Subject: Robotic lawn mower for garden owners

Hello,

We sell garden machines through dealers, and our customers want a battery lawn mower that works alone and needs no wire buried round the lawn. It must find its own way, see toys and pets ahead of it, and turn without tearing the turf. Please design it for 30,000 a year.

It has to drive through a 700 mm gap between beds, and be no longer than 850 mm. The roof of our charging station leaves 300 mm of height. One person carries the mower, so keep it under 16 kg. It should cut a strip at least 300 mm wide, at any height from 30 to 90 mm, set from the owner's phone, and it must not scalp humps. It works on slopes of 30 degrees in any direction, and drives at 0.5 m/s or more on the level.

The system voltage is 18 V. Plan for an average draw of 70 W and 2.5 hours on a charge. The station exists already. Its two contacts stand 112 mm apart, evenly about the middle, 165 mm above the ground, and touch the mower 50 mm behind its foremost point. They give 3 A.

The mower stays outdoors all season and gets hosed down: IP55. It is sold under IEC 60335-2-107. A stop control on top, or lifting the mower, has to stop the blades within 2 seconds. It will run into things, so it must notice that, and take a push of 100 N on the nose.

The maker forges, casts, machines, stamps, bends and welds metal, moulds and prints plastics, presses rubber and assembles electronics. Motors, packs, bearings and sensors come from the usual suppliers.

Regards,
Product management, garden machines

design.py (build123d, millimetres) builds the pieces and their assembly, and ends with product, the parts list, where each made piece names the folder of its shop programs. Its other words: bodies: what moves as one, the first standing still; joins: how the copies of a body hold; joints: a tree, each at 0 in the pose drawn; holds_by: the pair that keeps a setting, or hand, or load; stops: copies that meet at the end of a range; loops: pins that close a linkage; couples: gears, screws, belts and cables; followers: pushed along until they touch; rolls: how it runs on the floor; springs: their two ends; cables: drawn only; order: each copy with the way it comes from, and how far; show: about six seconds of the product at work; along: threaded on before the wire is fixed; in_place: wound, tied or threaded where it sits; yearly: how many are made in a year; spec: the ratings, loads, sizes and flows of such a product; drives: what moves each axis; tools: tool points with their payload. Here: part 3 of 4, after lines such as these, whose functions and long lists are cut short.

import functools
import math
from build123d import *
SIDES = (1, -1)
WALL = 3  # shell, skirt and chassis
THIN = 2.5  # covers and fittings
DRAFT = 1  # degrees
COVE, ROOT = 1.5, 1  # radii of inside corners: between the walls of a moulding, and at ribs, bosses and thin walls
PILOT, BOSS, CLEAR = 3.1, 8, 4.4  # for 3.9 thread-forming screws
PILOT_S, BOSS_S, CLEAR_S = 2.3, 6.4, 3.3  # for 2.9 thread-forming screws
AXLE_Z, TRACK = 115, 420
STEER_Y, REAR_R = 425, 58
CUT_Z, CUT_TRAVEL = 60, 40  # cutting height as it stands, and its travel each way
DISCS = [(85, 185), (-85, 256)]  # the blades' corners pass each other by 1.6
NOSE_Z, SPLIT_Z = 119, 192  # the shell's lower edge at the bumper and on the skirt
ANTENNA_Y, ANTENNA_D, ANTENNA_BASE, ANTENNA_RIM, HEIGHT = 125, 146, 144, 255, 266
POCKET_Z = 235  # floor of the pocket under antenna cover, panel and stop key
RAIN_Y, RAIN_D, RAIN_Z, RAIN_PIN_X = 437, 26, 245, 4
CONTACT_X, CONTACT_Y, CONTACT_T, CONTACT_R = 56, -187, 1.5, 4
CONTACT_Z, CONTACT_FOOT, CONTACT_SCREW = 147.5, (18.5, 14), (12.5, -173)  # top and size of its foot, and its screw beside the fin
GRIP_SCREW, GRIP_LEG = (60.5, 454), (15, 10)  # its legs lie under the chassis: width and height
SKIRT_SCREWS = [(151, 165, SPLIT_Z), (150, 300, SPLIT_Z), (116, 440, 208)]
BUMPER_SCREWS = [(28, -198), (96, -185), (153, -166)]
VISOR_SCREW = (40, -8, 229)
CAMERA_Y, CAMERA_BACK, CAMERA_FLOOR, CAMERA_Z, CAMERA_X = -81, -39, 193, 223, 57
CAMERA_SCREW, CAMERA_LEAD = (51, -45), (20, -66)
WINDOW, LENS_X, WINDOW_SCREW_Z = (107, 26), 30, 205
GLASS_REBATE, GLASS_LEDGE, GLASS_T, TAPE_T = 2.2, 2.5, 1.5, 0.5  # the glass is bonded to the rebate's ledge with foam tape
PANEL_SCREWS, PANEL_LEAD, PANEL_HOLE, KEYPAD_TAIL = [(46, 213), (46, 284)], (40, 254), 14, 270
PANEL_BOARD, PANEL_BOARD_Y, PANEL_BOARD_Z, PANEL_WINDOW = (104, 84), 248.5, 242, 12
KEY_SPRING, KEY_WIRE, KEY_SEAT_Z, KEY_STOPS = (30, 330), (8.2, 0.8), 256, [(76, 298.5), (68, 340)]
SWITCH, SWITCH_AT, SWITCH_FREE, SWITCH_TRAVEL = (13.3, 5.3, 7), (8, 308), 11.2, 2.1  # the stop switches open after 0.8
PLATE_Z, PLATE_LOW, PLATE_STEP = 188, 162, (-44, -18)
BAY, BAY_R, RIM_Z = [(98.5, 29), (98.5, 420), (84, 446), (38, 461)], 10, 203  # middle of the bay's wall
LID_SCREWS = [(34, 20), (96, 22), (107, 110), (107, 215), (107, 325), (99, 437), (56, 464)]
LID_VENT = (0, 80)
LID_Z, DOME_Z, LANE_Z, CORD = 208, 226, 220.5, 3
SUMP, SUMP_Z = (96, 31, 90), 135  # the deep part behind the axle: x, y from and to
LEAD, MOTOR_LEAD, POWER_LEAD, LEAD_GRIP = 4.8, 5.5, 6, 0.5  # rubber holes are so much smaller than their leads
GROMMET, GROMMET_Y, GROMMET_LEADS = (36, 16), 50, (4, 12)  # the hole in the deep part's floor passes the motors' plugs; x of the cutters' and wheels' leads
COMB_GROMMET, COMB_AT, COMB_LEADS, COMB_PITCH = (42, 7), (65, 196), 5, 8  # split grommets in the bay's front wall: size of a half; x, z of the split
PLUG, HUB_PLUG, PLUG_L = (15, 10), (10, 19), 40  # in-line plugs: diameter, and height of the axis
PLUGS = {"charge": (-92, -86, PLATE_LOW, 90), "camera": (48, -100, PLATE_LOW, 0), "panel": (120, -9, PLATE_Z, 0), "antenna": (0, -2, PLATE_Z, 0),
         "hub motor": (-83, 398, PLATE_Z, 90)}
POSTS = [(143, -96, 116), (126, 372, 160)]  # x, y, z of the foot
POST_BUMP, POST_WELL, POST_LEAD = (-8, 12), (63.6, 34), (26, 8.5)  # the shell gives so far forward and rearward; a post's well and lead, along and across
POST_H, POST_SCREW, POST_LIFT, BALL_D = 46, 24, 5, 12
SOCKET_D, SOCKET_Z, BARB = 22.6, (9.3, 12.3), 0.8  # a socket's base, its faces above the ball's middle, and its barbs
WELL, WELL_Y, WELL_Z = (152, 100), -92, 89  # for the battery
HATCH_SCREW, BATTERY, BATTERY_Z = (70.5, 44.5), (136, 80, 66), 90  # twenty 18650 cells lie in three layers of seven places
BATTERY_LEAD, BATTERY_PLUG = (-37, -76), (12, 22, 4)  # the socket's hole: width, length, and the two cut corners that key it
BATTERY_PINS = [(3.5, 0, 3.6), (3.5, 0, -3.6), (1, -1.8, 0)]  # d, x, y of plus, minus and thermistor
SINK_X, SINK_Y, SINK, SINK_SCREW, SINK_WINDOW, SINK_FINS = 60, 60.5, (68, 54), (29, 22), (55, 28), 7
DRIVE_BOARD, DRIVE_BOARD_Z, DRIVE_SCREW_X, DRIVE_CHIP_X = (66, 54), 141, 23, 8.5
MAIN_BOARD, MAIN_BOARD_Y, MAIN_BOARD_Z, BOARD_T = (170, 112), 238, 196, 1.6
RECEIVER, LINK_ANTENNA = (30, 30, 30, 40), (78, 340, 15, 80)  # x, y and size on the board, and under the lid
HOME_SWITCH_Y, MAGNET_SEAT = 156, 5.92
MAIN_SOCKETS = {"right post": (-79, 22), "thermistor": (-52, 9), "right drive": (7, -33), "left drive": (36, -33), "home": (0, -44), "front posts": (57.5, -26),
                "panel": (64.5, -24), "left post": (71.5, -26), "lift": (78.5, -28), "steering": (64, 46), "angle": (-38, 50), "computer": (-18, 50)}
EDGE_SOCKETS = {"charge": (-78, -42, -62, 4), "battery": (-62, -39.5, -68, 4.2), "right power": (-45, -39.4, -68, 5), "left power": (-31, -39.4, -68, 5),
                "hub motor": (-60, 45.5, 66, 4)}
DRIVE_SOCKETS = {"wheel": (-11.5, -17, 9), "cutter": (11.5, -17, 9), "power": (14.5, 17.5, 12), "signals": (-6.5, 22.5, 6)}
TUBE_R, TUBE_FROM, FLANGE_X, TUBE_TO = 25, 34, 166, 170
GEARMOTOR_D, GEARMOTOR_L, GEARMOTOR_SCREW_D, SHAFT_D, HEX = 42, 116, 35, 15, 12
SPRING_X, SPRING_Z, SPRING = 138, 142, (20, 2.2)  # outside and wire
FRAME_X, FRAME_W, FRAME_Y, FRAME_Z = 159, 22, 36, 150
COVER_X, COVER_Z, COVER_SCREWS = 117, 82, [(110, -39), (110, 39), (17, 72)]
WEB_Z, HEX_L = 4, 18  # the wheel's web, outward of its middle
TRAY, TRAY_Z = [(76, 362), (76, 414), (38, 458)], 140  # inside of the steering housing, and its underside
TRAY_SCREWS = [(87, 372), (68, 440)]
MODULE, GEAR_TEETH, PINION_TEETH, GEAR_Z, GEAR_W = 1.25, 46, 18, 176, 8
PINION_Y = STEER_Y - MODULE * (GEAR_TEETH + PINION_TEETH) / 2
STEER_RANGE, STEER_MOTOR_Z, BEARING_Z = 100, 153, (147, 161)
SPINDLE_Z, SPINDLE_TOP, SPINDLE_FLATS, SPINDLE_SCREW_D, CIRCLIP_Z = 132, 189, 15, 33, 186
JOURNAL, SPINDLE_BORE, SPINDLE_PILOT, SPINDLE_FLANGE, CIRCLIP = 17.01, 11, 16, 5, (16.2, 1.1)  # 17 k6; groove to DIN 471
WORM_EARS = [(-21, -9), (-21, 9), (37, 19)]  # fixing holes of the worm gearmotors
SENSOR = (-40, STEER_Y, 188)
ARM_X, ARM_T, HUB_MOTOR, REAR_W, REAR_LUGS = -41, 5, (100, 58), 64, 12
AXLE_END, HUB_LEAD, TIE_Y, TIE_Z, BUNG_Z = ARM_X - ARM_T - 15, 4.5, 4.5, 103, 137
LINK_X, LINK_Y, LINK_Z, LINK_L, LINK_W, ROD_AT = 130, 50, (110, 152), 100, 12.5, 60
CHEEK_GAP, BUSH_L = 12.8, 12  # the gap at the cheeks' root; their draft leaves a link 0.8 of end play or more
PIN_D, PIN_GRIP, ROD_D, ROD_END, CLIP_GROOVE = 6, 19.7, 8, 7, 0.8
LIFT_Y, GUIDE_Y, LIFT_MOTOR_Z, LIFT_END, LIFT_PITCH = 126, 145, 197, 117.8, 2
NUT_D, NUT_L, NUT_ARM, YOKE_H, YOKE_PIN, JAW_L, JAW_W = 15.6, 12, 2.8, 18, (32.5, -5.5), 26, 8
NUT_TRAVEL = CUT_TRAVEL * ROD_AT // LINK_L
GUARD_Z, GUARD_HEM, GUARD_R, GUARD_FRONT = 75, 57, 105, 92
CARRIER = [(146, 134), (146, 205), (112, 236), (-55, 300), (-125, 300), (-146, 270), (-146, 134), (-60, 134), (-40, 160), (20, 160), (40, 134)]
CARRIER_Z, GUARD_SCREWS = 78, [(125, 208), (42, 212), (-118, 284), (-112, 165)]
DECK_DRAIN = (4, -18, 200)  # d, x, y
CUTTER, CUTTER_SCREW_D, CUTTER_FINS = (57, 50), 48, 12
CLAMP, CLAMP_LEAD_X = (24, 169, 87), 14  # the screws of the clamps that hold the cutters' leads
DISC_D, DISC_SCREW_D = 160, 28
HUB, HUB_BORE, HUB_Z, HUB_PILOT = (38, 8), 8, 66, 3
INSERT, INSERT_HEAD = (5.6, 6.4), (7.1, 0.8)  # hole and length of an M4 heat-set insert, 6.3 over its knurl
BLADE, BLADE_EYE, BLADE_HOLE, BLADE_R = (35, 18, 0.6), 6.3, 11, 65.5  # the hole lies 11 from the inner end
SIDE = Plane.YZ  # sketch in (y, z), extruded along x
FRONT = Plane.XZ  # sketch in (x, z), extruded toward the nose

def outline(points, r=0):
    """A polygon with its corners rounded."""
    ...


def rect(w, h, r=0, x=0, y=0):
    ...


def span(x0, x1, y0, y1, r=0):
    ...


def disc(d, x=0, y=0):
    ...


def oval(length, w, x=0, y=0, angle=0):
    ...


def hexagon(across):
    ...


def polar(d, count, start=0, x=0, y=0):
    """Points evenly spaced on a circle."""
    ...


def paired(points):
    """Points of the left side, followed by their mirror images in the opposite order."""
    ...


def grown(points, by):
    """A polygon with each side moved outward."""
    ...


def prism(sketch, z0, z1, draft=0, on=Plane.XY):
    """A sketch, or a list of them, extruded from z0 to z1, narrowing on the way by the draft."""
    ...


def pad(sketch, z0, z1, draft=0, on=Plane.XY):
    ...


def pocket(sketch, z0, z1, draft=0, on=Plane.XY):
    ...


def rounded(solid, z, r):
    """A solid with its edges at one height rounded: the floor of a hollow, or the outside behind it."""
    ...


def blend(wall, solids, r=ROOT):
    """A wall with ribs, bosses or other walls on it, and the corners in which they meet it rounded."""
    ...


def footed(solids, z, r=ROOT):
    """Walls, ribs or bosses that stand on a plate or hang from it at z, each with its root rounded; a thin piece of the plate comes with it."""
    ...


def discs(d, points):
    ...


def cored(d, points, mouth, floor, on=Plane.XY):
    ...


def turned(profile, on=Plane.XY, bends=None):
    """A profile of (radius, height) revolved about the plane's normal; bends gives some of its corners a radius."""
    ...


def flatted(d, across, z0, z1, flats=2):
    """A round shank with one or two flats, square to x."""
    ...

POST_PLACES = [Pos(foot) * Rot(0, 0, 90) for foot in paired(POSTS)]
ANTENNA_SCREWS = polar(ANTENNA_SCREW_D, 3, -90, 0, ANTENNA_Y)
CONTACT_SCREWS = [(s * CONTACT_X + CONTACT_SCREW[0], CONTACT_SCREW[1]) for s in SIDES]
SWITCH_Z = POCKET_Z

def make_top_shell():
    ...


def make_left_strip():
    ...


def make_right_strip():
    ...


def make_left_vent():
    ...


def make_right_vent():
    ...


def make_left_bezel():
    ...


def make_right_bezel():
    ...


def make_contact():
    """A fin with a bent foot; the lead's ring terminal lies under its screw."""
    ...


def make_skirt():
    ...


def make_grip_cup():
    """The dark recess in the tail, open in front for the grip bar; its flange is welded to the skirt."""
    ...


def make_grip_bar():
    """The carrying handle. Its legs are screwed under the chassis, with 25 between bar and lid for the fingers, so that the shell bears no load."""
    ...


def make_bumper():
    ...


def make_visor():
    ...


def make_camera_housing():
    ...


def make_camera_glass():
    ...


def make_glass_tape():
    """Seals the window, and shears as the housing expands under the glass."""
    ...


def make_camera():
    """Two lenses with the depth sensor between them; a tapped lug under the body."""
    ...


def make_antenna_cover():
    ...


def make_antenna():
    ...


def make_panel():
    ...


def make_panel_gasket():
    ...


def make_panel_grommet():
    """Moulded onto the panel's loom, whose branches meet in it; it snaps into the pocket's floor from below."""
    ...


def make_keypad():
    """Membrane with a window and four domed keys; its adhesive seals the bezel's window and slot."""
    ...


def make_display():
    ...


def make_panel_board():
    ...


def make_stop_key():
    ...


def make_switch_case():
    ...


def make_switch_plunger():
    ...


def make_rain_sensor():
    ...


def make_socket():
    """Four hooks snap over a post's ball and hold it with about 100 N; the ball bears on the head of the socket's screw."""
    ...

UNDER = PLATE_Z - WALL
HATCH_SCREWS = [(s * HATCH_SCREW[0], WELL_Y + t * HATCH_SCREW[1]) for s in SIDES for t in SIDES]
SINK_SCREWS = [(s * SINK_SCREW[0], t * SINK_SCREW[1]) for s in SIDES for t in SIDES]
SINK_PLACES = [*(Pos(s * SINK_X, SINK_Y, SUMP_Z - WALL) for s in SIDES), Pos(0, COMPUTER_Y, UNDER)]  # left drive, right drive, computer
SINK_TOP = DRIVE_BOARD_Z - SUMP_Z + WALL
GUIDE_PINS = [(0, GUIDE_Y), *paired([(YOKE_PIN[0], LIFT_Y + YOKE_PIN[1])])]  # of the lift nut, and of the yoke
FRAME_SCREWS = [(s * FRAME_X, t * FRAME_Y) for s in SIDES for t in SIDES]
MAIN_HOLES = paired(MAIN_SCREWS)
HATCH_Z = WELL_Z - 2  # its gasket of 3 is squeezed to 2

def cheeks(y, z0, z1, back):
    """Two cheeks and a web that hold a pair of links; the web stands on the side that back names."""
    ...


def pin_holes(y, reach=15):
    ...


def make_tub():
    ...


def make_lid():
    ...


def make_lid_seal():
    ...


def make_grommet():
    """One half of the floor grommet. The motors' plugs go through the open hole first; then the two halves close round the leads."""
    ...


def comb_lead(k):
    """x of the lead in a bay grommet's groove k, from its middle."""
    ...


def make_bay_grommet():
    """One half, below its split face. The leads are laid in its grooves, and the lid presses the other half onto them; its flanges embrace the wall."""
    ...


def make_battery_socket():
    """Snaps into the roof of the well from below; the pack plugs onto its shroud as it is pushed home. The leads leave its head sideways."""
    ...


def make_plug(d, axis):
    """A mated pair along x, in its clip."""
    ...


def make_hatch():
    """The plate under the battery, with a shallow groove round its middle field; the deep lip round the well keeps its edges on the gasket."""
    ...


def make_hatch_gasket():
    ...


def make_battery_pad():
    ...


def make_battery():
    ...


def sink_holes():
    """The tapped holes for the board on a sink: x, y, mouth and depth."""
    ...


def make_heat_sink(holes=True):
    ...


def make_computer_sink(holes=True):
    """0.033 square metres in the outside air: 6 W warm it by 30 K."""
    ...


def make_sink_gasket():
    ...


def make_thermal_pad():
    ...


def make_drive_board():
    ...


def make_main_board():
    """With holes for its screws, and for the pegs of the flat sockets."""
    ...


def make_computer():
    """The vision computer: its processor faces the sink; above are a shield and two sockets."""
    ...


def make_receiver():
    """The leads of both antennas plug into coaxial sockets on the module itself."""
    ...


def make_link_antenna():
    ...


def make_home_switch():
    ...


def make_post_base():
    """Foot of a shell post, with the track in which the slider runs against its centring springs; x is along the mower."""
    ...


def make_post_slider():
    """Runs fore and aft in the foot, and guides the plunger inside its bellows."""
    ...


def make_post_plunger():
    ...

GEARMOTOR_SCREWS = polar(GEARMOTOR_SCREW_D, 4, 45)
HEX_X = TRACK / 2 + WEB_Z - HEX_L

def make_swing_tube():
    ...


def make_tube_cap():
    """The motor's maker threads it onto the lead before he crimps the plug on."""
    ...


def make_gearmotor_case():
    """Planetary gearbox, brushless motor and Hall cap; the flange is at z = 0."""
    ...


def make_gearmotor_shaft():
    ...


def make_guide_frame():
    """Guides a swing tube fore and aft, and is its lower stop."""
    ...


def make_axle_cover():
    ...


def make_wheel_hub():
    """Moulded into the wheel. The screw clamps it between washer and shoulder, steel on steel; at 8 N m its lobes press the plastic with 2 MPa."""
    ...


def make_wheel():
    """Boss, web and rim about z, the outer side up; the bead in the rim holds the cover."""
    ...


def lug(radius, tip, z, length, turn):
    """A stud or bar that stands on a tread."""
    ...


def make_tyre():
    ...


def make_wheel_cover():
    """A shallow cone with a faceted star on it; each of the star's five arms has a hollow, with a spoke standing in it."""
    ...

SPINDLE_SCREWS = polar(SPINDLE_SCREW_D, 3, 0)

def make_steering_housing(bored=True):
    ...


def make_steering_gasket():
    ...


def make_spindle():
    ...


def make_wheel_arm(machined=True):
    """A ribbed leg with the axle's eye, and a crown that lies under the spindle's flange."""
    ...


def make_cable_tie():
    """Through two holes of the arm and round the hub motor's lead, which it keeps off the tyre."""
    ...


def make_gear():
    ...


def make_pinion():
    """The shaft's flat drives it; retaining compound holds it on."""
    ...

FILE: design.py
def worm_case(up):
    """A flat worm gearmotor on its foot plate; the output leaves upward or downward."""
    with BuildPart() as part:
        pad(outline([(-26, -16), (31, -16), (31, 13), (42, 13), (42, 24), (31, 24), (26, 16), (-26, 16)], 1), 0, THIN)
        pad(span(-15, 31, -16, 16, 3), 0, 21)
        pad(disc(24.4, -2, 12.5), 31, 62, on=SIDE)
        pad(disc(22, -2, 12.5), 62, 69, on=SIDE)
        pocket(disc(8.1 if up else 10.1), *((21, 3.9) if up else (0, 17.1)))
        pocket(disc(20.2), 7.9, 13.1)
        pocket(discs(CLEAR_S, WORM_EARS), 0, THIN)
    return part.part


def make_steering_motor():
    with BuildPart() as part:
        add(worm_case(True))
    return part.part


def make_steering_shaft():
    shoulder = GEAR_Z - 0.5 - STEER_MOTOR_Z
    with BuildPart() as part:
        pad(disc(8), 4, shoulder)
        pad(disc(20), 8, 13)
        add(flatted(8, 7, shoulder, shoulder + GEAR_W + 2, 1))
    return part.part


def make_angle_sensor():
    with BuildPart() as part:
        pad(span(-8, 26, -7, 7, 2), 0, BOARD_T)
        pad(rect(5, 5, 0, 21, 0), 0, -0.8)
        pad(rect(8, 10, 0, 10, 0), BOARD_T, 6)
        pocket([disc(3.2), span(-9, -3.4, -1, 1)], 0, BOARD_T)
    return part.part


def make_hub_axle():
    """Stator side of the hub motor: axle with collar, flats and an M10 end. Its z runs to the mower's left."""
    with BuildPart() as part:
        pad(disc(16), ARM_X, 20)
        pad(disc(60), -12, 12)
        add(Rot(0, 0, 90) * flatted(10, 8, AXLE_END, ARM_X))
    return part.part


def make_hub_shell():
    r, h = HUB_MOTOR[0] / 2, HUB_MOTOR[1] / 2
    with BuildPart() as part:
        add(turned([(8.05, -h - 2), (14, -h - 2), (18, -h), (r - 1, -h), (r, 1 - h), (r, h - 1), (r - 1, h), (18, h), (14, h + 2), (0, h + 2), (0, 20.1), (8.05, 20.1),
                    (8.05, 12.1), (30.3, 12.1), (30.3, -12.1), (8.05, -12.1)]))
    return part.part


def rear_lugs():
    step = 360 / REAR_LUGS
    return [(k * step + third * step / 3, z, length) for k in range(REAR_LUGS) for third, z, length in ((0, 0, 34), (1, 22, 12), (2, -22, 12))]


def make_rear_tyre():
    """Pushed onto the motor up to its lip, and bonded."""
    r, h, w = HUB_MOTOR[0] / 2, HUB_MOTOR[1] / 2, REAR_W / 2
    with BuildPart() as part:
        add(turned([(r - 3, h), (r + 0.05, h), (r + 0.05, 2 - h), (r + 0.6, -w), (r + 1.2, -w), (r + 3, 3 - w), (r + 3, w - 3), (r + 1, w), (r - 3, w)]))
        add([lug(r + 2.6, REAR_R - bool(z), z, length, turn) for turn, z, length in rear_lugs()])
    return part.part


# ---------------------------------------------------------------- deck and lift

DECK_Y = LINK_Y + LINK_L
CUTTER_SCREWS = polar(CUTTER_SCREW_D, 3, 0)
DISC_SCREWS = polar(DISC_SCREW_D, 3, 30)
BLADE_PIVOTS = polar(2 * BLADE_R, 3, 90)
NUT_Z = LINK_Z[1] + 5  # the nut's top, on which the yoke lies
DECK_FLOAT = UNDER - NUT_Z - WALL  # at the yoke; the deck rises 41
LIFT_STOP_Z = NUT_Z - NUT_L - NUT_TRAVEL  # the top of the clip that ends the nut's way down
ROD_L = 2 * LINK_X + LINK_W
SHAFT_END = HUB_Z - HUB_PILOT + 0.5 - CARRIER_Z


def make_link():
    h, eyes = LINK_W / 2, [(0, 14.6), (ROD_AT, 13.5), (LINK_L, 14.6)]  # place and outside diameter
    webs = [(a + da / 2 + 0.2, b - db / 2 - 0.2) for (a, da), (b, db) in zip(eyes, eyes[1:])]
    with BuildPart() as part:
        for s in SIDES:
            pad(span(0, LINK_L, -6.5, 6.5), 0, s * (h - 1.5), DRAFT)
            pocket([oval(b - a, 8, (a + b) / 2, 0) for a, b in webs], s * h, s * 1.5, 2)
            pad([disc(d, x) for x, d in eyes], 0, s * h, DRAFT)
        pocket([disc(7.96), disc(ROD_END - 0.06, ROD_AT), disc(7.96, LINK_L)], -h, h)
    return part.part


def link_pin_profile():
    r, tip = PIN_D / 2 - 0.02, -PIN_GRIP - 3.2
    return [(0, 2), (4.5, 2), (5, 1.5), (5, 0), (r, 0), (r, tip + 0.6), (r - 0.5, tip), (0, tip)]


def make_link_pin():
    with BuildPart() as part:
        add(turned(link_pin_profile()))
        add(Pos(0, 0, -PIN_GRIP - CLIP_GROOVE) * make_ring(PIN_D - 1, PIN_D + 1, CLIP_GROOVE), mode=Mode.SUBTRACT)  # DIN 6799, 5
    return part.part


def make_lift_rod():
    """Its knurled ends are pressed into both upper links, up to the shoulders. So it ties them in torsion, and the deck resists roll with 14 N m a degree."""
    r, end, h = ROD_D / 2, ROD_END / 2, ROD_L / 2
    half = [(0, h), (end - 0.6, h), (end, h - 0.6), (end, h - LINK_W), (r, h - LINK_W)]
    with BuildPart() as part:
        add(turned(half + [(x, -z) for x, z in half[::-1]]))
    return part.part


def make_lift_motor():
    with BuildPart() as part:
        add(worm_case(False))
    return part.part


def make_lift_screw():
    """The gearmotor's output: a plain shank for the seal, Tr10 x 2 below it, and the groove of the stop clip."""
    with BuildPart() as part:
        add(turned([(0, 17), (5, 17), (5, 13), (10, 13), (10, 8), (5, 8), (5, LIFT_END - LIFT_MOTOR_Z + 1), (4, LIFT_END - LIFT_MOTOR_Z), (0, LIFT_END - LIFT_MOTOR_Z)]))
        add(Pos(0, 0, LIFT_STOP_Z - LIFT_MOTOR_Z - 0.9) * make_ring(7, 11, 0.95), mode=Mode.SUBTRACT)  # DIN 6799, 7
    return part.part


def make_lift_nut(tapped=True):
    """About the screw, with z = 0 on its top. The arm runs on the guide pin, and its end holds the magnet for the home switch in a reamed seat."""
    guide, magnet = GUIDE_Y - LIFT_Y, HOME_SWITCH_Y - LIFT_Y
    bosses = [disc(NUT_D), disc(12.4, 0, magnet)]
    with BuildPart() as part:
        pad([*bosses, span(-5.5, 5.5, 0, magnet)], -NUT_L, NUT_ARM - NUT_L)
        pad(bosses, NUT_ARM - NUT_L, 0, DRAFT)
        pocket(disc(MAGNET_SEAT if tapped else 5.4, 0, magnet), 0, -5.5, 0 if tapped else 0.6)
        pocket(disc(7, 0, magnet), -NUT_L, -5.5, DRAFT)
        pocket(disc(6.35, 0, guide), -NUT_L, 0, 0.6)
        pocket(disc(10 if tapped else 7.9), 0, -NUT_L, 0 if tapped else 0.6)
    return part.part


def yoke_room():
    """The yoke's hollow, which takes the nut and is open behind for its arm."""
    return prism(span(-9.7, 9.7, -8.9, 14), WALL - YOKE_H, 0, 3)


def make_lift_yoke():
    """Lies on the nut and holds the lift rod between its jaws; it rides up two guide pins when the ground lifts the deck."""
    foot, rod, eyes = WALL - YOKE_H, LINK_Z[1] - NUT_Z, paired([YOKE_PIN])
    with BuildPart() as part:
        pad([span(-12.2, 12.2, -11.7, 9, 1.5), span(-YOKE_PIN[0], YOKE_PIN[0], -11.7, -8.2), *discs(12.6, eyes)], foot, WALL, DRAFT)
        pad([span(s * 5, s * 15, -JAW_L, -9, 1.5) for s in SIDES], foot, rod - ROD_D / 2 - 0.1, DRAFT)
        pad(span(-JAW_W / 2, JAW_W / 2, -JAW_L, -9, 1.5), rod + ROD_D / 2 + 0.1, WALL, DRAFT)
        add(yoke_room(), mode=Mode.SUBTRACT)
        pocket([span(s * 7.6, s * 12.4, 2.6 - JAW_L, -11.9, 1) for s in SIDES], foot, rod - ROD_D / 2 - 0.1 - WALL, DRAFT)
        pocket(disc(10.8), 0, WALL)
        pocket(discs(6.6, eyes), foot, WALL, 0.5)
    return part.part


def make_carrier():
    plate = GUARD_Z
    with BuildPart() as part:
        pad(outline(CARRIER, 8), plate, CARRIER_Z + 5, 2)
        add(rounded(prism(outline(grown(CARRIER, -2.4), 7), CARRIER_Z + 6, CARRIER_Z, 2), CARRIER_Z, ROOT), mode=Mode.SUBTRACT)
        for s, cheek in zip(SIDES, cheeks(DECK_Y, CARRIER_Z - 1, LINK_Z[1] + 9, 1)):
            gusset = prism(outline([(DECK_Y + 11, CARRIER_Z - 1), (DECK_Y + 42, CARRIER_Z - 1), (DECK_Y + 11, LINK_Z[1])]), -150, 150, on=SIDE)
            add(footed([blend(cheek, [gusset & prism(rect(3, 120, 0, s * (LINK_X + 4), DECK_Y), CARRIER_Z - 2, LINK_Z[1], 0.5)], COVE)], CARRIER_Z))
        add(pin_holes(DECK_Y), mode=Mode.SUBTRACT)
        pad([span(-112, -60, 186, 188.6), span(-40, 35, 212, 214.6), span(-CLAMP[0] - 1.3, -CLAMP[0] + 1.3, 161, 284)], CARRIER_Z - 1, CARRIER_Z + 5, 2)
        for x, y in DISCS:
            pocket([disc(22.1), *discs(4.5, CUTTER_SCREWS)], plate, CARRIER_Z, on=Plane((x, y, 0)))
        pocket(disc(*DECK_DRAIN), plate, CARRIER_Z)
        pad(discs(BOSS_S + 0.3, paired([CLAMP])), CARRIER_Z - 1, CLAMP[2], DRAFT)
        cored(PILOT_S, paired([CLAMP]), CLAMP[2], CARRIER_Z)
        add(footed(prism(discs(BOSS + 0.4, GUARD_SCREWS), CARRIER_Z - 1, plate + 14, DRAFT), CARRIER_Z))
        cored(PILOT, GUARD_SCREWS, plate, plate + 11.5)
    return part.part


def guard_plan(by):
    """Straight in front and at the sides, round both discs behind."""
    (x1, y1), (x2, y2) = DISCS
    r, slope = GUARD_R - by, (y2 - y1) / (x2 - x1)
    x, rise = x1 + r, r * math.hypot(1, slope)
    face = outline([(x - 22, GUARD_FRONT - 2 * by), (x, GUARD_FRONT + 43), (x, y1 + rise + slope * r), (-x, y2 + rise - slope * r), (-x, GUARD_FRONT + 43),
                    (22 - x, GUARD_FRONT - 2 * by)])
    return face.fillet_2d(r - 0.1, face.vertices().sort_by(Axis.Y)[-2:])

def guard_mouth():
    """The front has no rim, so that the grass reaches the blades standing."""
    return prism(outline([(GUARD_FRONT - 10, GUARD_HEM - 1), (GUARD_FRONT + 43, GUARD_HEM - 1), (GUARD_FRONT + 30, GUARD_Z - THIN), (GUARD_FRONT - 10, GUARD_Z - THIN)]),
                 -200, 200, on=SIDE)


def make_guard():
    with BuildPart() as part:
        pad(guard_plan(0), GUARD_HEM, GUARD_Z, 3)
        pocket(guard_plan(THIN), GUARD_HEM - 0.1, GUARD_Z - THIN, 3)
        add(guard_mouth(), mode=Mode.SUBTRACT)
        pocket([*discs(60, DISCS), *discs(CLEAR, GUARD_SCREWS), disc(*DECK_DRAIN)], GUARD_Z - 4, GUARD_Z + 1)
    return part.part


def make_cable_clamp():
    """A P-clip about its screw; the loop grips a cutter's lead."""
    x, r = CLAMP_LEAD_X - CLAMP[0], MOTOR_LEAD / 2
    with BuildPart() as part:
        pad([disc(2 * r + 2, x, r + 1), span(x, 4.5, 0, 2)], -4.5, 4.5, on=FRONT)
        pocket(disc(2 * r, x, r + 1), -4.5, 4.5, on=FRONT)
        pocket(disc(CLEAR_S), 0, 2)
    return part.part


def make_cutter_motor():
    """A sealed, finned case that stands in the open air above the deck."""
    r, h = CUTTER[0] / 2, CUTTER[1]
    with BuildPart() as part:
        add(turned([(5.05, -2.5), (11, -2.5), (11, 0), (r, 0), (r, 10), (r - 1, 10), (r - 1, h - 10), (r, h - 10), (r, h - 3), (r - 3, h), (0, h), (0, h - 4.9),
                    (5.05, h - 4.9)]))
        add([Rot(0, 0, 360 * (k + 0.5) / CUTTER_FINS) * prism(span(r - 2, r + 8, -0.8, 0.8), 6, h - 3) for k in range(CUTTER_FINS)])
        pocket(disc(28.6), 11.9, h - 11.9)
        pocket(discs(4, CUTTER_SCREWS), 0, 8)
    return part.part


def make_cutter_rotor():
    """The shaft ends 0.5 inside the hub, so that the end screw draws the hub against the shoulder."""
    shoulder = HUB_Z + HUB[1] - CARRIER_Z
    with BuildPart() as part:
        pad(disc(10), shoulder, CUTTER[1] - 5)
        pad(disc(28), 12, CUTTER[1] - 12)
        pad(disc(HUB_BORE - 0.02), SHAFT_END, shoulder)
        pocket(disc(4), SHAFT_END, SHAFT_END + 11)
        pocket(span(HUB_BORE / 2 - 0.5, HUB_BORE, -4, 4), shoulder - HUB[1] / 2 - 2.4, shoulder - HUB[1] / 2 + 2.4)  # the set screw's flat, closed at both ends
    return part.part


def hub_profile():
    """Radius and height from the pilot that centres the disc to the face under the motor."""
    r, h = HUB[0] / 2, HUB[1]
    return [(6.45, -HUB_PILOT), (6.95, 0.5 - HUB_PILOT), (6.95, 0), (r - 0.5, 0), (r, 0.5), (r, h - 0.5), (r - 0.5, h)]


def make_disc_hub():
    r, h, bore, profile = HUB[0] / 2, HUB[1], HUB_BORE / 2, hub_profile()
    with BuildPart() as part:
        add(turned([(bore, profile[0][1]), *profile, (bore + 0.5, h), (bore, h - 0.5)]))
        pocket(discs(4, DISC_SCREWS), 0, h)
        pocket(disc(4, 0, h / 2), 0, r + 1, on=Plane.YZ)
    return part.part


def make_disc():
    """z = 0 is the face that the blades lie under; the dome in the middle covers the shaft's end screw."""
    r, hub = DISC_D / 2, HUB_Z - CUT_Z - 1
    section = [(0, -4), (6.8, -4), (8.4, -3.2), (9.2, -1.6), (9.4, hub - 3), (25, hub - 3), (26, hub - 2.4), (50, hub - 2.4), (53, 0), (r - 5, 0), (r, 4), (r, 6.5),
               (r - 1.5, 6.5), (r - 6, THIN), (54, THIN), (51, hub), (7, hub), (7, hub - HUB_PILOT), (6.8, -1.8), (0, -1.8)]
    bends = {(9.4, hub - 3): ROOT, (6.8, -1.8): 0.6, (50, hub - 2.4): COVE, (54, THIN): COVE, (r - 6, THIN): COVE, (53, 0): COVE + THIN, (51, hub): COVE + THIN,
             (r - 5, 0): COVE + THIN}
    with BuildPart() as part:
        add(turned(section, bends=bends))
        add(footed(prism(discs(11.4, BLADE_PIVOTS), 1.5, 9.4, 2), THIN))
        groove = lambda at: Solid.revolve(Plane.XZ * outline([(at - 1.1, -0.1), (at + 1.1, -0.1), (at + 0.5, 0.6), (at - 0.5, 0.6)]), 44, Axis.Z)
        add([Rot(0, 0, 68 + 120 * k) * groove(BLADE_R + s * 7) for k in range(3) for s in SIDES], mode=Mode.SUBTRACT)
        pocket(discs(INSERT[0], BLADE_PIVOTS), 0, INSERT[1] + 1)
        pocket(discs(INSERT_HEAD[0] + 0.1, BLADE_PIVOTS), 0, INSERT_HEAD[1])
        pocket(discs(4.5, DISC_SCREWS), 0, hub)
    return part.part


def blade_bevel():
    return BLADE[2] / math.tan(math.radians(20))


def make_blade():
    length, width, t = BLADE
    with BuildPart() as part:
        pad(outline(paired([(width / 2, t), (width / 2 - blade_bevel(), 0)])), -BLADE_HOLE, length - BLADE_HOLE, on=SIDE)
        pocket(disc(BLADE_EYE), 0, t)
    return part.part


# ---------------------------------------------------------------- standard parts


@functools.cache
def make_pan_screw(d, length, pointed=True):
    r, h = (0.95 * d, 0.83 * d) if pointed else ({3: 2.8, 4: 4}[d], {3: 2.4, 4: 3.1}[d])
    with BuildPart() as part:
        add(turned([(0, h), (0.65 * r, h), (r, 0.55 * h), (r, 0), (d / 2, 0), (d / 2, (0.8 if pointed else 0.12) * d - length), ((0.1 if pointed else 0.39) * d, -length),
                    (0, -length)]))
        pocket([rect(1.1 * r, 0.24 * r), rect(0.24 * r, 1.1 * r)], h, 0.4 * h)
    return part.part


@functools.cache
def make_cap_screw(d, length):
    r = {4: 3.5, 6: 5}[d]
    with BuildPart() as part:
        add(turned([(0, d), (r - 0.1 * d, d), (r, 0.9 * d), (r, 0), (d / 2, 0), (d / 2, 0.1 * d - length), (0.4 * d, -length), (0, -length)]))
        pocket(hexagon(d - 1), d, 0.45 * d)
    return part.part


def make_sunk_screw():
    with BuildPart() as part:
        add(turned([(0, 0), (4.48, 0), (2, -2.48), (2, -9.6), (1.6, -10), (0, -10)]))
        pocket(hexagon(2.5), 0, -1.6)
    return part.part


def make_button_screw():
    with BuildPart() as part:
        add(turned([(0, 2.2), (1.55, 2.2), (3.45, 0.9), (3.8, 0.3), (3.8, 0), (2, 0), (2, -9.5), (1.55, -10), (0, -10)]))
        pocket(hexagon(2.5), 2.2, 0.8)
    return part.part


def make_set_screw():
    with BuildPart() as part:
        add(turned([(0, 0), (2, 0), (2, -11.3), (1.3, -12), (0, -12)]))
        pocket(hexagon(2), 0, -2.5)
    return part.part


def make_blade_screw():
    """M4 with a shoulder of 6 x 1.1, on which the blade swings."""
    with BuildPart() as part:
        add(turned([(0, 3.7), (3, 3.7), (5.2, 2.2), (5.2, 1.1), (3, 1.1), (3, 0), (2, 0), (2, -5), (1.6, -5.5), (0, -5.5)]))
        pocket([rect(4.6, 1), rect(1, 4.6)], 3.7, 1.9)
    return part.part


def make_ring(bore, outside, height):
    """Washer, bush, bung, pin, bearing ring, magnet, or a coil spring at its fitted length."""
    with BuildPart() as part:
        pad(disc(outside), 0, height)
        if bore:
            pocket(disc(bore), 0, height)
    return part.part


def make_clip(groove, outside, thickness, mouth):
    with BuildPart() as part:
        add(make_ring(groove, outside, thickness))
        pocket(span(0, outside, -mouth / 2, mouth / 2), 0, thickness)
    return part.part


def make_dowel(d, length):
    with BuildPart() as part:
        add(turned([(0, 0), (0.42 * d, 0), (d / 2, 0.15 * d), (d / 2, length - 0.15 * d), (0.42 * d, length), (0, length)]))
    return part.part


def make_lip_seal(shaft, outside, height):
    r, big = shaft / 2, outside / 2 + 0.1
    with BuildPart() as part:
        add(turned([(big, 0), (big, height), (r + 0.6, height), (r - 0.2, 0.4 * height), (r + 0.6, 0.2 * height), (r + 1.6, 0.7 * height), (big - 1.4, 0.7 * height),
                    (big - 1.4, 0)]))
    return part.part


def make_axle_nut():
    with BuildPart() as part:
        pad(hexagon(16), 0, 8.4)
        pad(disc(15), 8.4, 11.4, 20)
        pocket(disc(10), 0, 11.4)
    return part.part


def make_insert():
    """Its head takes the shoulder of the blade screw. The knurl, which melts into the disc, is not drawn"""
    with BuildPart() as part:
        pad(disc(INSERT_HEAD[0]), 0, -INSERT_HEAD[1])
        pad(disc(INSERT[0] + 0.06), 0, -INSERT[1])
        pocket(disc(4), 0, -INSERT[1])
    return part.part


# ---------------------------------------------------------------- assembly

TURNS = [Rot(0, 0, 0), Rot(0, 0, 180)]  # left, right
ALONG = Rot(0, 90, 0)  # turns a piece's z toward the mower's left
STEER = Pos(0, STEER_Y, 0)
PINION = Pos(0, PINION_Y, 0) * Rot(0, 0, 180 / PINION_TEETH)
LINKS = [(s * LINK_X, z) for z in LINK_Z[::-1] for s in SIDES]  # upper left, upper right, lower left, lower right
BLADES = [Pos(x, y, 0) * Rot(0, 0, 90 + 120 * k) * Pos(BLADE_R, 0, 0) for x, y in DISCS for k in range(3)]


def down(points, z):
    return [Pos(p[0], p[1], z) for p in points]


def up(points, z):
    return [Pos(p[0], p[1], z) * Rot(180, 0, 0) for p in points]


def on_axle(x):
    return [turn * Pos(x, 0, AXLE_Z) * ALONG for turn in TURNS]


def on_discs(places):
    return [Pos(x, y, 0) * place for x, y in DISCS for place in places]


def on_pivots(out):
    """At the eight pivots of the links, so far outward of each link, with z pointing outward and x away from the link's middle."""
    return [Plane((x + out * x / LINK_X, y, z), x_dir=(0, -1 if y == LINK_Y else 1, 0), z_dir=(x, 0, 0)).location for y in (LINK_Y, DECK_Y) for x, z in LINKS]


if __name__ == "__main__":
    screw, long_screw = make_pan_screw(3.9, 13), make_pan_screw(3.9, 16)
    small_screw, middle_screw = make_pan_screw(2.9, 9.5), make_pan_screw(2.9, 13)
    m3_screw = make_pan_screw(3, 8, False)
    sealed_screws = [place * at for place in on_axle(TUBE_TO) for at in down(GEARMOTOR_SCREWS, 0)] + up(HATCH_SCREWS, HATCH_Z - WALL)

    plugs = [Pos(x, y, z) * Rot(0, 0, turn) for x, y, z, turn in PLUGS.values()]

    def copies(piece, places):
        return [place * piece for place in places]

    assembly = Compound(children=[
        Pos() * make_tub(),  # Chassis tub-1
        Pos() * make_lid(),  # Lid-1
        Pos(0, 0, RIM_Z + 0.385 * CORD) * make_lid_seal(),  # Lid seal-1
        *copies(screw, down(paired(LID_SCREWS), RIM_Z + WALL)),  # Lid screw
        Pos(*LID_VENT, LID_Z) * make_ring(0, 12, 0.3),  # Lid vent-1
        *copies(make_grommet(), [Pos(0, GROMMET_Y, SUMP_Z) * turn for turn in TURNS]),  # Harness grommet
        *copies(make_bay_grommet(), [side([(s * COMB_AT[0], BAY[0][1])], COMB_AT[1])[0] for side in (down, up) for s in SIDES]),  # Bay grommet
        *copies(make_plug(*PLUG), plugs[:3]),  # Harness plug
        plugs[3] * make_plug(*PLUG),  # Antenna plug-1
        plugs[4] * make_plug(*HUB_PLUG),  # Hub motor plug-1
        Pos(*BATTERY_LEAD, PLATE_LOW) * make_battery_socket(),  # Battery socket-1
        *copies(make_ring(0, BATTERY_PINS[0][0], 22), [Pos(*BATTERY_LEAD, PLATE_LOW) * Pos(x, y, -14) for _, x, y in BATTERY_PINS[:2]]),  # Socket pin
        Pos(*BATTERY_LEAD, PLATE_LOW) * Pos(*BATTERY_PINS[2][1:], -14) * make_ring(0, BATTERY_PINS[2][0], 22),  # Signal pin-1
        Pos(0, WELL_Y, BATTERY_Z) * make_battery(),  # Battery-1
        Pos(0, WELL_Y, HATCH_Z) * make_battery_pad(),  # Battery pad-1
        Pos(0, WELL_Y, HATCH_Z) * make_hatch_gasket(),  # Hatch gasket-1
        Pos() * make_hatch(),  # Battery hatch-1
        *copies(screw, up(HATCH_SCREWS, HATCH_Z - WALL - 1)),  # Hatch screw
        *copies(make_heat_sink(), SINK_PLACES[:2]),  # Heat sink
        SINK_PLACES[2] * make_computer_sink(),  # Computer sink-1
        *copies(make_sink_gasket(), [place * Pos(0, 0, -1) for place in SINK_PLACES]),  # Sink gasket
        *copies(small_screw, [place * at for place in SINK_PLACES for at in up(SINK_SCREWS, -4)]),  # Sink screw
        *copies(make_thermal_pad(), [place * Pos(0, 0, SINK_TOP - 0.8) for place in SINK_PLACES]),  # Thermal pad
        *copies(make_drive_board(), down(paired([(SINK_X, SINK_Y)]), DRIVE_BOARD_Z)),  # Drive board
        *copies(m3_screw, down([(s * SINK_X + t * DRIVE_SCREW_X, SINK_Y) for s in SIDES for t in SIDES], DRIVE_BOARD_Z + BOARD_T)),  # Drive board screw
        Pos(0, MAIN_BOARD_Y, MAIN_BOARD_Z) * make_main_board(),  # Main board-1
        SINK_PLACES[2] * Pos(0, 0, SINK_TOP) * make_computer(),  # Vision computer-1
        *copies(m3_screw, [SINK_PLACES[2] * at for at in down(paired([(DRIVE_SCREW_X, 0)]), SINK_TOP + BOARD_T)]),  # Computer screw
        Pos(RECEIVER[0], MAIN_BOARD_Y + RECEIVER[1], MAIN_BOARD_Z + BOARD_T) * make_receiver(),  # RTK receiver-1
        Pos(*LINK_ANTENNA[:2], DOME_Z - THIN) * make_link_antenna(),  # Link antenna-1
        *copies(small_screw, down([(x, MAIN_BOARD_Y + y) for x, y in MAIN_HOLES], MAIN_BOARD_Z + BOARD_T)),  # Main board screw
        *copies(make_post_base(), POST_PLACES),  # Post base
        *copies(make_post_slider(), POST_PLACES),  # Post slider
        *copies(make_post_plunger(), POST_PLACES),  # Post plunger
        *copies(screw, [place * at for place in POST_PLACES for at in down(paired([(POST_SCREW, 0)]), WALL)]),  # Post screw

        *copies(make_swing_tube(), [turn * Pos(0, 0, AXLE_Z) for turn in TURNS]),  # Swing tube
        *copies(make_tube_cap(), on_axle(TUBE_FROM)),  # Tube cap
        *copies(make_gearmotor_case(), on_axle(FLANGE_X)),  # Wheel gearmotor
        *copies(make_gearmotor_shaft(), on_axle(FLANGE_X)),  # Wheel shaft
        *copies(make_ring(5.6, 7.2, 1), sealed_screws),  # Sealing washer
        *copies(make_ring(3.9, 5.6, 1.3), [place * Pos(0, 0, -0.15) for place in sealed_screws]),  # Washer lip
        *copies(make_cap_screw(4, 12), [place * at for place in on_axle(TUBE_TO) for at in down(GEARMOTOR_SCREWS, 1)]),  # Gearmotor screw
        *copies(make_lip_seal(SHAFT_D, 24, 5), on_axle(TUBE_TO + 1)),  # Wheel seal
        *copies(make_ring(SPRING[0] - 2 * SPRING[1], SPRING[0], UNDER - SPRING_Z), down(paired([(SPRING_X, 0)]), SPRING_Z)),  # Suspension spring
        *copies(make_guide_frame(), down(paired([(FRAME_X, 0)]), 0)),  # Guide frame
        *copies(screw, up(FRAME_SCREWS, FRAME_Z - WALL)),  # Frame screw
        Pos() * make_axle_cover(),  # Axle cover-1
        *copies(screw, up(paired(COVER_SCREWS), AXLE_Z - WALL)),  # Axle cover screw
        *copies(make_wheel(), on_axle(TRACK / 2)),  # Wheel
        *copies(make_wheel_hub(), on_axle(TRACK / 2)),  # Wheel hub
        *copies(make_tyre(), on_axle(TRACK / 2)),  # Tyre
        *copies(make_wheel_cover(), on_axle(TRACK / 2)),  # Wheel cover
        *copies(make_ring(6.6, 22, 2), on_axle(TRACK / 2 + WEB_Z + WALL)),  # Wheel washer
        *copies(make_cap_screw(6, 16), on_axle(TRACK / 2 + WEB_Z + WALL + 2)),  # Wheel screw

        Pos() * make_steering_housing(),  # Steering housing-1
        Pos(0, 0, UNDER - 1) * make_steering_gasket(),  # Steering gasket-1
        *copies(long_screw, up(paired(TRAY_SCREWS), UNDER - 1 - WALL)),  # Housing screw
        *copies(make_ring(23.3, 35, 10), [STEER * Pos(0, 0, z) for z in BEARING_Z]),  # Bearing outer ring
        *copies(make_ring(17, 22.8, 10), [STEER * Pos(0, 0, z) for z in BEARING_Z]),  # Bearing inner ring
        STEER * Pos(0, 0, TRAY_Z + 0.8) * make_lip_seal(20, 37, 5),  # Spindle seal-1
        STEER * make_spindle(),  # Spindle-1
        STEER * make_wheel_arm(),  # Wheel arm-1
        STEER * Pos(0, 0, BUNG_Z) * make_ring(HUB_LEAD - 0.3, SPINDLE_BORE + 1, 10),  # Spindle bung-1
        STEER * make_cable_tie(),  # Cable tie-1
        *copies(make_sunk_screw(), [STEER * at for at in down(SPINDLE_SCREWS, SPINDLE_Z + SPINDLE_FLANGE - 0.12)]),  # Spindle screw
        STEER * make_gear(),  # Steering gear-1
        STEER * Pos(0, 0, CIRCLIP_Z) * make_clip(CIRCLIP[0], 21.4, 1, 2),  # Circlip-1
        STEER * Pos(0, 0, GEAR_Z + GEAR_W) * make_ring(32, 44, 2.5),  # Ring magnet-1
        Pos(SENSOR) * make_angle_sensor(),  # Angle sensor-1
        Pos(*SENSOR[:2], SENSOR[2] + BOARD_T) * small_screw,  # Sensor screw-1
        Pos(0, PINION_Y, STEER_MOTOR_Z) * make_steering_motor(),  # Steering gearmotor-1
        PINION * Pos(0, 0, STEER_MOTOR_Z) * make_steering_shaft(),  # Steering shaft-1
        PINION * Pos(0, 0, GEAR_Z) * make_pinion(),  # Steering pinion-1
        *copies(small_screw, down([(x, PINION_Y + y) for x, y in WORM_EARS], STEER_MOTOR_Z + THIN)),  # Steering motor screw
        Pos(0, STEER_Y, REAR_R) * ALONG * make_hub_axle(),  # Hub motor axle-1
        Pos(0, STEER_Y, REAR_R) * ALONG * make_hub_shell(),  # Hub motor shell-1
        Pos(0, STEER_Y, REAR_R) * ALONG * make_rear_tyre(),  # Rear tyre-1
        Pos(ARM_X - ARM_T - 2, STEER_Y, REAR_R) * ALONG * make_ring(10.5, 20, 2),  # Axle washer-1
        Pos(ARM_X - ARM_T - 2, STEER_Y, REAR_R) * Rot(0, -90, 0) * make_axle_nut(),  # Axle nut-1

        Pos(0, LIFT_Y, LIFT_MOTOR_Z) * make_lift_motor(),  # Lift gearmotor-1
        Pos(0, LIFT_Y, LIFT_MOTOR_Z) * make_lift_screw(),  # Lift screw-1
        *copies(small_screw, down([(x, LIFT_Y + y) for x, y in WORM_EARS], LIFT_MOTOR_Z + THIN)),  # Lift motor screw
        Pos(0, LIFT_Y, PLATE_Z) * make_lip_seal(10, 18, 5),  # Lift seal-1
        *copies(make_dowel(6, 75), down(GUIDE_PINS, UNDER + 8 - 75)),  # Guide pin
        Pos(0, LIFT_Y, LIFT_STOP_Z - 0.9) * make_clip(7, 14, 0.9, 5.8),  # Stop clip-1
        Pos(0, HOME_SWITCH_Y, NUT_Z - 3) * make_ring(0, 6, 3),  # Home magnet-1
        Pos(0, HOME_SWITCH_Y, PLATE_Z) * make_home_switch(),  # Home switch-1
        Pos(0, LIFT_Y, NUT_Z) * make_lift_nut(),  # Lift nut-1
        Pos(0, LIFT_Y, NUT_Z) * make_lift_yoke(),  # Lift yoke-1
        *copies(make_link(), [Plane((x, LINK_Y, z), x_dir=(0, 1, 0), z_dir=(1, 0, 0)).location for x, z in LINKS]),  # Deck link
        *copies(make_ring(PIN_D + 0.04, 8, BUSH_L), on_pivots(-BUSH_L / 2)),  # Link bush
        *copies(make_link_pin(), on_pivots(PIN_GRIP / 2)),  # Link pin
        *copies(make_clip(5, 11, 0.7, 4.1), on_pivots(-PIN_GRIP / 2 - 0.75)),  # Pin clip
        Pos(0, LINK_Y + ROD_AT, LINK_Z[1]) * ALONG * make_lift_rod(),  # Lift rod-1
        Pos() * make_carrier(),  # Deck carrier-1
        Pos() * make_guard(),  # Deck guard-1
        *copies(screw, up(GUARD_SCREWS, GUARD_Z - THIN)),  # Guard screw
        *copies(make_cutter_motor(), down(DISCS, CARRIER_Z)),  # Cutter motor
        *copies(make_cutter_rotor(), down(DISCS, CARRIER_Z)),  # Cutter rotor
        *copies(make_pan_screw(4, 10, False), on_discs(up(CUTTER_SCREWS, GUARD_Z))),  # Cutter motor screw
        *copies(make_cable_clamp(), [at * turn for at, turn in zip(down(paired([CLAMP]), CLAMP[2]), TURNS)]),  # Cable clamp
        *copies(small_screw, down(paired([CLAMP]), CLAMP[2] + 2)),  # Clamp screw
        *copies(make_disc_hub(), down(DISCS, HUB_Z)),  # Disc hub
        *copies(make_set_screw(), on_discs([Pos(15.5, 0, HUB_Z + HUB[1] / 2) * ALONG])),  # Hub set screw
        *copies(make_ring(4.3, 12, 1), down(DISCS, HUB_Z - HUB_PILOT - 1)),  # Hub washer
        *copies(make_button_screw(), up(DISCS, HUB_Z - HUB_PILOT - 1)),  # Hub end screw
        *copies(make_disc(), down(DISCS, CUT_Z + 1)),  # Cutting disc
        *copies(make_pan_screw(4, 10, False), on_discs(up(DISC_SCREWS, HUB_Z - WALL))),  # Disc screw
        *copies(make_insert(), on_discs(up(BLADE_PIVOTS, CUT_Z + 1))),  # Blade insert
        *copies(make_blade(), [place * Pos(0, 0, CUT_Z - 0.05) for place in BLADES]),  # Blade
        *copies(make_blade_screw(), on_discs(up(BLADE_PIVOTS, CUT_Z + 1))),  # Blade screw

        Pos() * make_top_shell(),  # Top shell-1
        Pos() * make_skirt(),  # Rear skirt-1
        *copies(screw, [up([p], p[2] - WALL)[0] for p in paired(SKIRT_SCREWS)]),  # Skirt screw
        Pos() * make_grip_cup(),  # Grip cup-1
        Pos() * make_grip_bar(),  # Grip bar-1
        *copies(long_screw, up(paired([GRIP_SCREW]), UNDER - 4)),  # Grip screw
        Pos() * make_bumper(),  # Bumper-1
        *copies(screw, up(paired(BUMPER_SCREWS), NOSE_Z - THIN)),  # Bumper screw
        Pos() * make_left_strip(),  # Left nose strip-1
        Pos() * make_right_strip(),  # Right nose strip-1
        Pos() * make_left_vent(),  # Left vent insert-1
        Pos() * make_right_vent(),  # Right vent insert-1
        Pos() * make_left_bezel(),  # Left contact bezel-1
        Pos() * make_right_bezel(),  # Right contact bezel-1
        *copies(make_contact(), down(paired([(CONTACT_X, 0)]), 0)),  # Charging contact
        *copies(small_screw, up(CONTACT_SCREWS, CONTACT_Z - CONTACT_T)),  # Contact screw
        *copies(make_socket(), [place * Pos(0, 0, POST_H) for place in POST_PLACES]),  # Post socket
        *copies(screw, [place * Pos(0, 0, POST_H + SOCKET_Z[0]) * Rot(180, 0, 0) for place in POST_PLACES]),  # Socket screw
        Pos() * make_camera_housing(),  # Camera housing-1
        Pos() * make_camera(),  # Camera-1
        Pos() * make_camera_glass(),  # Camera glass-1
        Pos(0, CAMERA_Y + GLASS_REBATE, CAMERA_Z) * Rot(90, 0, 0) * make_glass_tape(),  # Glass tape-1
        Pos(0, CAMERA_Y + 0.8, WINDOW_SCREW_Z) * Rot(90, 0, 0) * m3_screw,  # Camera screw-1
        *copies(middle_screw, up(paired([CAMERA_SCREW]), CAMERA_FLOOR - WALL)),  # Pod screw
        Pos() * make_visor(),  # Visor-1
        *copies(middle_screw, up(paired([VISOR_SCREW]), VISOR_SCREW[2] - WALL)),  # Visor screw
        Pos(0, ANTENNA_Y, POCKET_Z) * make_antenna(),  # Antenna-1
        Pos(0, ANTENNA_Y, 0) * make_antenna_cover(),  # Antenna cover-1
        *copies(screw, up(ANTENNA_SCREWS, POCKET_Z - WALL)),  # Antenna screw
        Pos(0, PANEL_BOARD_Y, PANEL_BOARD_Z) * make_panel_board(),  # Panel board-1
        Pos() * make_display(),  # Display-1
        Pos() * make_panel(),  # Panel bezel-1
        Pos(0, PANEL_BOARD_Y, POCKET_Z) * make_panel_gasket(),  # Panel gasket-1
        Pos(*PANEL_LEAD, POCKET_Z) * make_panel_grommet(),  # Panel grommet-1
        Pos() * make_keypad(),  # Keypad-1
        *copies(make_pan_screw(2.9, 19), up(paired(PANEL_SCREWS), POCKET_Z - WALL)),  # Panel screw
        Pos() * make_stop_key(),  # Stop key-1
        *copies(make_switch_case(), down(paired([SWITCH_AT]), SWITCH_Z)),  # Stop switch
        *copies(make_switch_plunger(), down(paired([SWITCH_AT]), SWITCH_Z)),  # Switch plunger
        *copies(make_ring(KEY_WIRE[0] - 2 * KEY_WIRE[1], KEY_WIRE[0], KEY_SEAT_Z - POCKET_Z), down(paired([KEY_SPRING]), POCKET_Z)),  # Key spring
        Pos(0, RAIN_Y, RAIN_Z) * make_rain_sensor(),  # Rain sensor-1
        *copies(make_dowel(3, 10), down(paired([(RAIN_PIN_X, RAIN_Y)]), RAIN_Z - 2.5)),  # Rain pin
    ])


# ---------------------------------------------------------------- product

SILVER, DARK, BLACK = "#b4b6ba paint", "#26272b plastic", "#18181a plastic"
NAMES = ("left", "right")
LINK_NAMES = ["upper links", "left lower link", "right lower link"]


def n(piece, *numbers):
    """The names of some copies of a piece."""
    return [f"{piece}-{k}" for k in numbers or (1,)]


def first(piece, count, skip=0):
    return n(piece, *range(skip + 1, skip + count + 1))


def made(name, material, finish, **more):
    return {name: {"folder": name.lower().replace(" ", "_"), "material": material, "finish": finish, **more}}


def bought(what, *names, **more):
    return {name: {"bought": what, **more} for name in names}


def thread(male, d, pitch, start, end):
    return {"male": male, "d": d, "pitch": pitch, "from": list(start), "to": list(end)}


def put(names, way=None, travel=40):
    return {"put": names, "from": way, "travel": travel} if way else {"put": names}


def washers(skip, way, travel):
    return [put([ring, lip], way, travel) for ring, lip in zip(first("Sealing washer", 4, skip), first("Washer lip", 4, skip))]


def hinge(name, on, at, axis, moves=None, **more):
    return {"name": name, "type": "hinge", "on": on, "moves": moves or name, "at": list(at), "axis": axis, **more}


def lead(d, *legs):
    """A cable along straight runs with round bends; each leg is a body and the corners that lie on it."""
    corners = [(leg[0], Vector(p)) for leg in legs for p in leg[1:]]
    ways = [(b - a).normalized() for (_, a), (_, b) in zip(corners, corners[1:])]
    through, radius = [(*corners[0], ways[0])], 3.1 * d
    for (body, p), u, v in zip(corners[1:], ways, ways[1:]):
        half = math.radians(u.get_angle(v)) / 2
        middle = [(body, p + (v - u).normalized() * radius * (1 / math.cos(half) - 1), (u + v).normalized())] if half > 0.4 else []
        reach = max(radius * math.tan(half), d / 2)
        through += [(body, p - u * reach, u), *middle, (body, p + v * reach, v)]
    through.append((*corners[-1], ways[-1]))
    through = [a for a, b in zip(through, through[1:]) if (b[1] - a[1]).dot(a[2]) > 0.2 * d] + through[-1:]
    return {"d": d, "finish": "black rubber", "through": [[body, [round(c, 2) for c in p], [round(c, 3) for c in way]] for body, p, way in through]}


def to_main(socket):
    """The last two corners of a lead that comes down to its plug in an upright socket of the main board."""
    x, y = MAIN_SOCKETS[socket]
    return (x, MAIN_BOARD_Y + y, LANE_Z), (x, MAIN_BOARD_Y + y, MAIN_TOP + 8)

def to_edge(socket, run, aside=0):
    """The last two corners of a lead that runs level through its plug to a socket at the main board's edge."""
    x, _, y, z = EDGE_SOCKETS[socket]
    return (x + aside, MAIN_BOARD_Y + y + math.copysign(run, y), MAIN_TOP + z), (x + aside, MAIN_BOARD_Y + math.copysign(MAIN_BOARD[1] / 2, y), MAIN_TOP + z)


def to_drive(s, socket, z):
    x, y, height = DRIVE_SOCKETS[socket]
    return (s * SINK_X + x, SINK_Y + y, z), (s * SINK_X + x, SINK_Y + y, DRIVE_BOARD_Z + BOARD_T + height)


def beside(corners, s):
    """The way of one core of a twin lead."""
    return [(x + s * LEAD / 4, y + s * LEAD / 4, z) for x, y, z in corners]


def plug_end(name, way):
    x, y, z, turn = PLUGS[name]
    return tuple((Pos(x, y, z) * Rot(0, 0, turn) * Pos(way * PLUG_L / 2, 0, (HUB_PLUG if name == "hub motor" else PLUG)[1])).position)


def through_wall(s, k, before, after=44):
    """Two corners of a lead on its way through groove k of a bay grommet, counted outward."""
    x = s * (COMB_AT[0] + comb_lead(k))
    return (x, before, COMB_AT[1]), (x, after, COMB_AT[1])


def under_motor(x):
    """A lane that passes under the lift motor and climbs to the lid."""
    return (x, 100, 192.5), (x, 153, 192.5), (x, 180, LANE_Z)


def from_post(k, along, z):
    """The first two corners of the lead that rises from a post's foot, in a corner of its well."""
    x, y, foot = paired(POSTS)[k]
    x, y = x - math.copysign(POST_LEAD[1], x), y + along * POST_LEAD[0]
    return (x, y, foot + WALL), (x, y, z)


X, Y, Z, NX, NY, NZ = [1, 0, 0], [0, 1, 0], [0, 0, 1], [-1, 0, 0], [0, -1, 0], [0, 0, -1]
OUT = (X, NX)
MAIN_TOP, UNDER_SHELL, CLAMP_Z = MAIN_BOARD_Z + BOARD_T, POCKET_Z - 2 * WALL, CLAMP[2] + MOTOR_LEAD / 2 + 1
SINK_THREADS = [thread(False, 3, 0.5, (x, y, z), (x, y, z - depth)) for x, y, z, depth in sink_holes()]
WHEEL_DRIVE = "brushless motor 42 mm, 18 V 40 W, with planetary gears 80:1, Hall sensors and 12 mm hexagon output"
HUB_DRIVE = "brushless hub motor 100 mm, 18 V 60 W, planetary 20:1, Hall sensors, sealed"
STEER_DRIVE = "DC motor 18 V 8 W with worm gear 100:1 and Hall encoder"
LIFT_DRIVE = "DC motor 18 V 8 W with worm gear 30:1, Hall encoder and lead screw Tr10x2"
CUTTER_DRIVE = "sealed brushless motor 57 mm in a finned case, 18 V 60 W, 2800 rpm, Hall sensors, thermistor, two 608 bearings"
STOP_SWITCH = "sealed snap-action switch SPDT 13.3 x 5.3 x 7 with pin plunger and potted leads, IP67, 1.2 N, gold contacts 12 V 0.1 A"
PACK_SOCKET = "sealed snap-in panel socket for a keyed 22 x 12 hole, two 3.5 mm power pins for 40 A and a signal pin"
WASHER = "bonded sealing washer M4, 7.2 x 1, stainless ring with NBR lip, self-centring"
POST = "shell post with ball stud, bellows and sprung slide, one Hall switch for lift and one for bump, 3.3 V"

product = {
    "name": "Robotic lawn mower",
    "yearly": 30000,
    "pieces": {
        **made("Top shell", "ASA", SILVER), **made("Rear skirt", "PP", DARK), **made("Bumper", "PP", "#38383c plastic"),
        **made("Grip cup", "PP", BLACK), **made("Grip bar", "PA6-GF30", "#8c8e92 plastic"),
        **made("Left nose strip", "PC", "#f4f4f6 plastic"), **made("Right nose strip", "PC", "#f4f4f6 plastic"),
        **made("Left vent insert", "ASA", DARK), **made("Right vent insert", "ASA", DARK),
        **made("Left contact bezel", "ASA", BLACK), **made("Right contact bezel", "ASA", BLACK), **made("Charging contact", "brass C260", "nickel"),
        **made("Visor", "ASA", BLACK), **made("Camera housing", "ASA", BLACK), **made("Antenna cover", "ASA", "#a9abaf plastic"),
        **made("Panel bezel", "ASA", DARK), **made("Stop key", "ASA", "#e0232c plastic"), **made("Rain sensor", "ASA", "#8c8e92 plastic"),
        **made("Key spring", "stainless steel 304", "stainless steel"), **made("Post socket", "acetal (POM)", BLACK),
        **made("Chassis tub", "PC-ABS", DARK), **made("Lid", "PC-ABS", DARK), **made("Battery hatch", "PC-ABS", DARK),
        **made("Harness grommet", "rubber EPDM", "black rubber"), **made("Bay grommet", "rubber EPDM", "black rubber"),
        **made("Heat sink", "aluminium A380", "aluminium", threads=SINK_THREADS), **made("Computer sink", "aluminium A380", "aluminium", threads=SINK_THREADS),
        **made("Hatch gasket", "foam", "black foam"), **made("Sink gasket", "foam", "black foam"), **made("Steering gasket", "foam", "black foam"),
        **made("Battery pad", "foam", "black foam"), **made("Panel gasket", "foam", "black foam"), **made("Glass tape", "foam", "black foam"),
        **made("Main board", "FR4", "green"), **made("Drive board", "FR4", "green"), **made("Panel board", "FR4", "green"),
        **made("Swing tube", "PA6-GF30", DARK), **made("Tube cap", "rubber EPDM", "black rubber"), **made("Guide frame", "PA6-GF30", DARK),
        **made("Axle cover", "PA6-GF30", DARK),
        **made("Suspension spring", "stainless steel 304", "stainless steel"),
        **made("Wheel", "PP", BLACK), **made("Wheel hub", "sintered steel", "zinc steel"), **made("Tyre", "TPE", "black rubber"), **made("Wheel cover", "ASA", DARK),
        **made("Steering housing", "PA6-GF30", DARK), **made("Spindle", "stainless steel 303", "stainless steel"), **made("Wheel arm", "aluminium A380", "black paint"),
        **made("Steering gear", "PA6", "white plastic"), **made("Steering pinion", "sintered steel", "steel"), **made("Rear tyre", "rubber NR", "black rubber"),
        **made("Deck link", "PA6-GF30", DARK), **made("Link pin", "stainless steel 304", "stainless steel"), **made("Lift rod", "stainless steel 303", "stainless steel"),
        **made("Lift nut", "acetal (POM)", "white plastic", threads=[thread(False, 10, LIFT_PITCH, (0, 0, 0), (0, 0, -NUT_L))]),
        **made("Lift yoke", "acetal (POM)", "white plastic"),
        **made("Deck carrier", "PA6-GF30", DARK), **made("Deck guard", "PP", DARK),
        **made("Disc hub", "aluminium 6061-T6", "aluminium"), **made("Cutting disc", "PA6-GF30", BLACK), **made("Blade", "stainless steel 420", "stainless steel"),

        **bought(WHEEL_DRIVE, "Wheel gearmotor", finish="zinc steel", grams=640, threads=[thread(False, 4, 0.7, (x, y, 0), (x, y, -10)) for x, y in GEARMOTOR_SCREWS]),
        **bought(WHEEL_DRIVE, "Wheel shaft", finish="steel", grams=80,
                 threads=[thread(False, 6, 1, (0, 0, HEX_X + HEX_L - FLANGE_X), (0, 0, HEX_X + HEX_L - FLANGE_X - 16))]),
        **bought(HUB_DRIVE, "Hub motor axle", finish="zinc steel", grams=500, threads=[thread(True, 10, 1.5, (0, 0, ARM_X - 2), (0, 0, AXLE_END))]),
        **bought(HUB_DRIVE, "Hub motor shell", finish="black paint", grams=400),
        **bought(STEER_DRIVE, "Steering gearmotor", finish="zinc steel", grams=160), **bought(STEER_DRIVE, "Steering shaft", finish="steel", grams=20),
        **bought(LIFT_DRIVE, "Lift gearmotor", finish="zinc steel", grams=160),
        **bought(LIFT_DRIVE, "Lift screw", finish="stainless steel", grams=60,
                 threads=[thread(True, 10, LIFT_PITCH, (0, 0, UNDER - LIFT_MOTOR_Z), (0, 0, LIFT_STOP_Z - LIFT_MOTOR_Z))]),
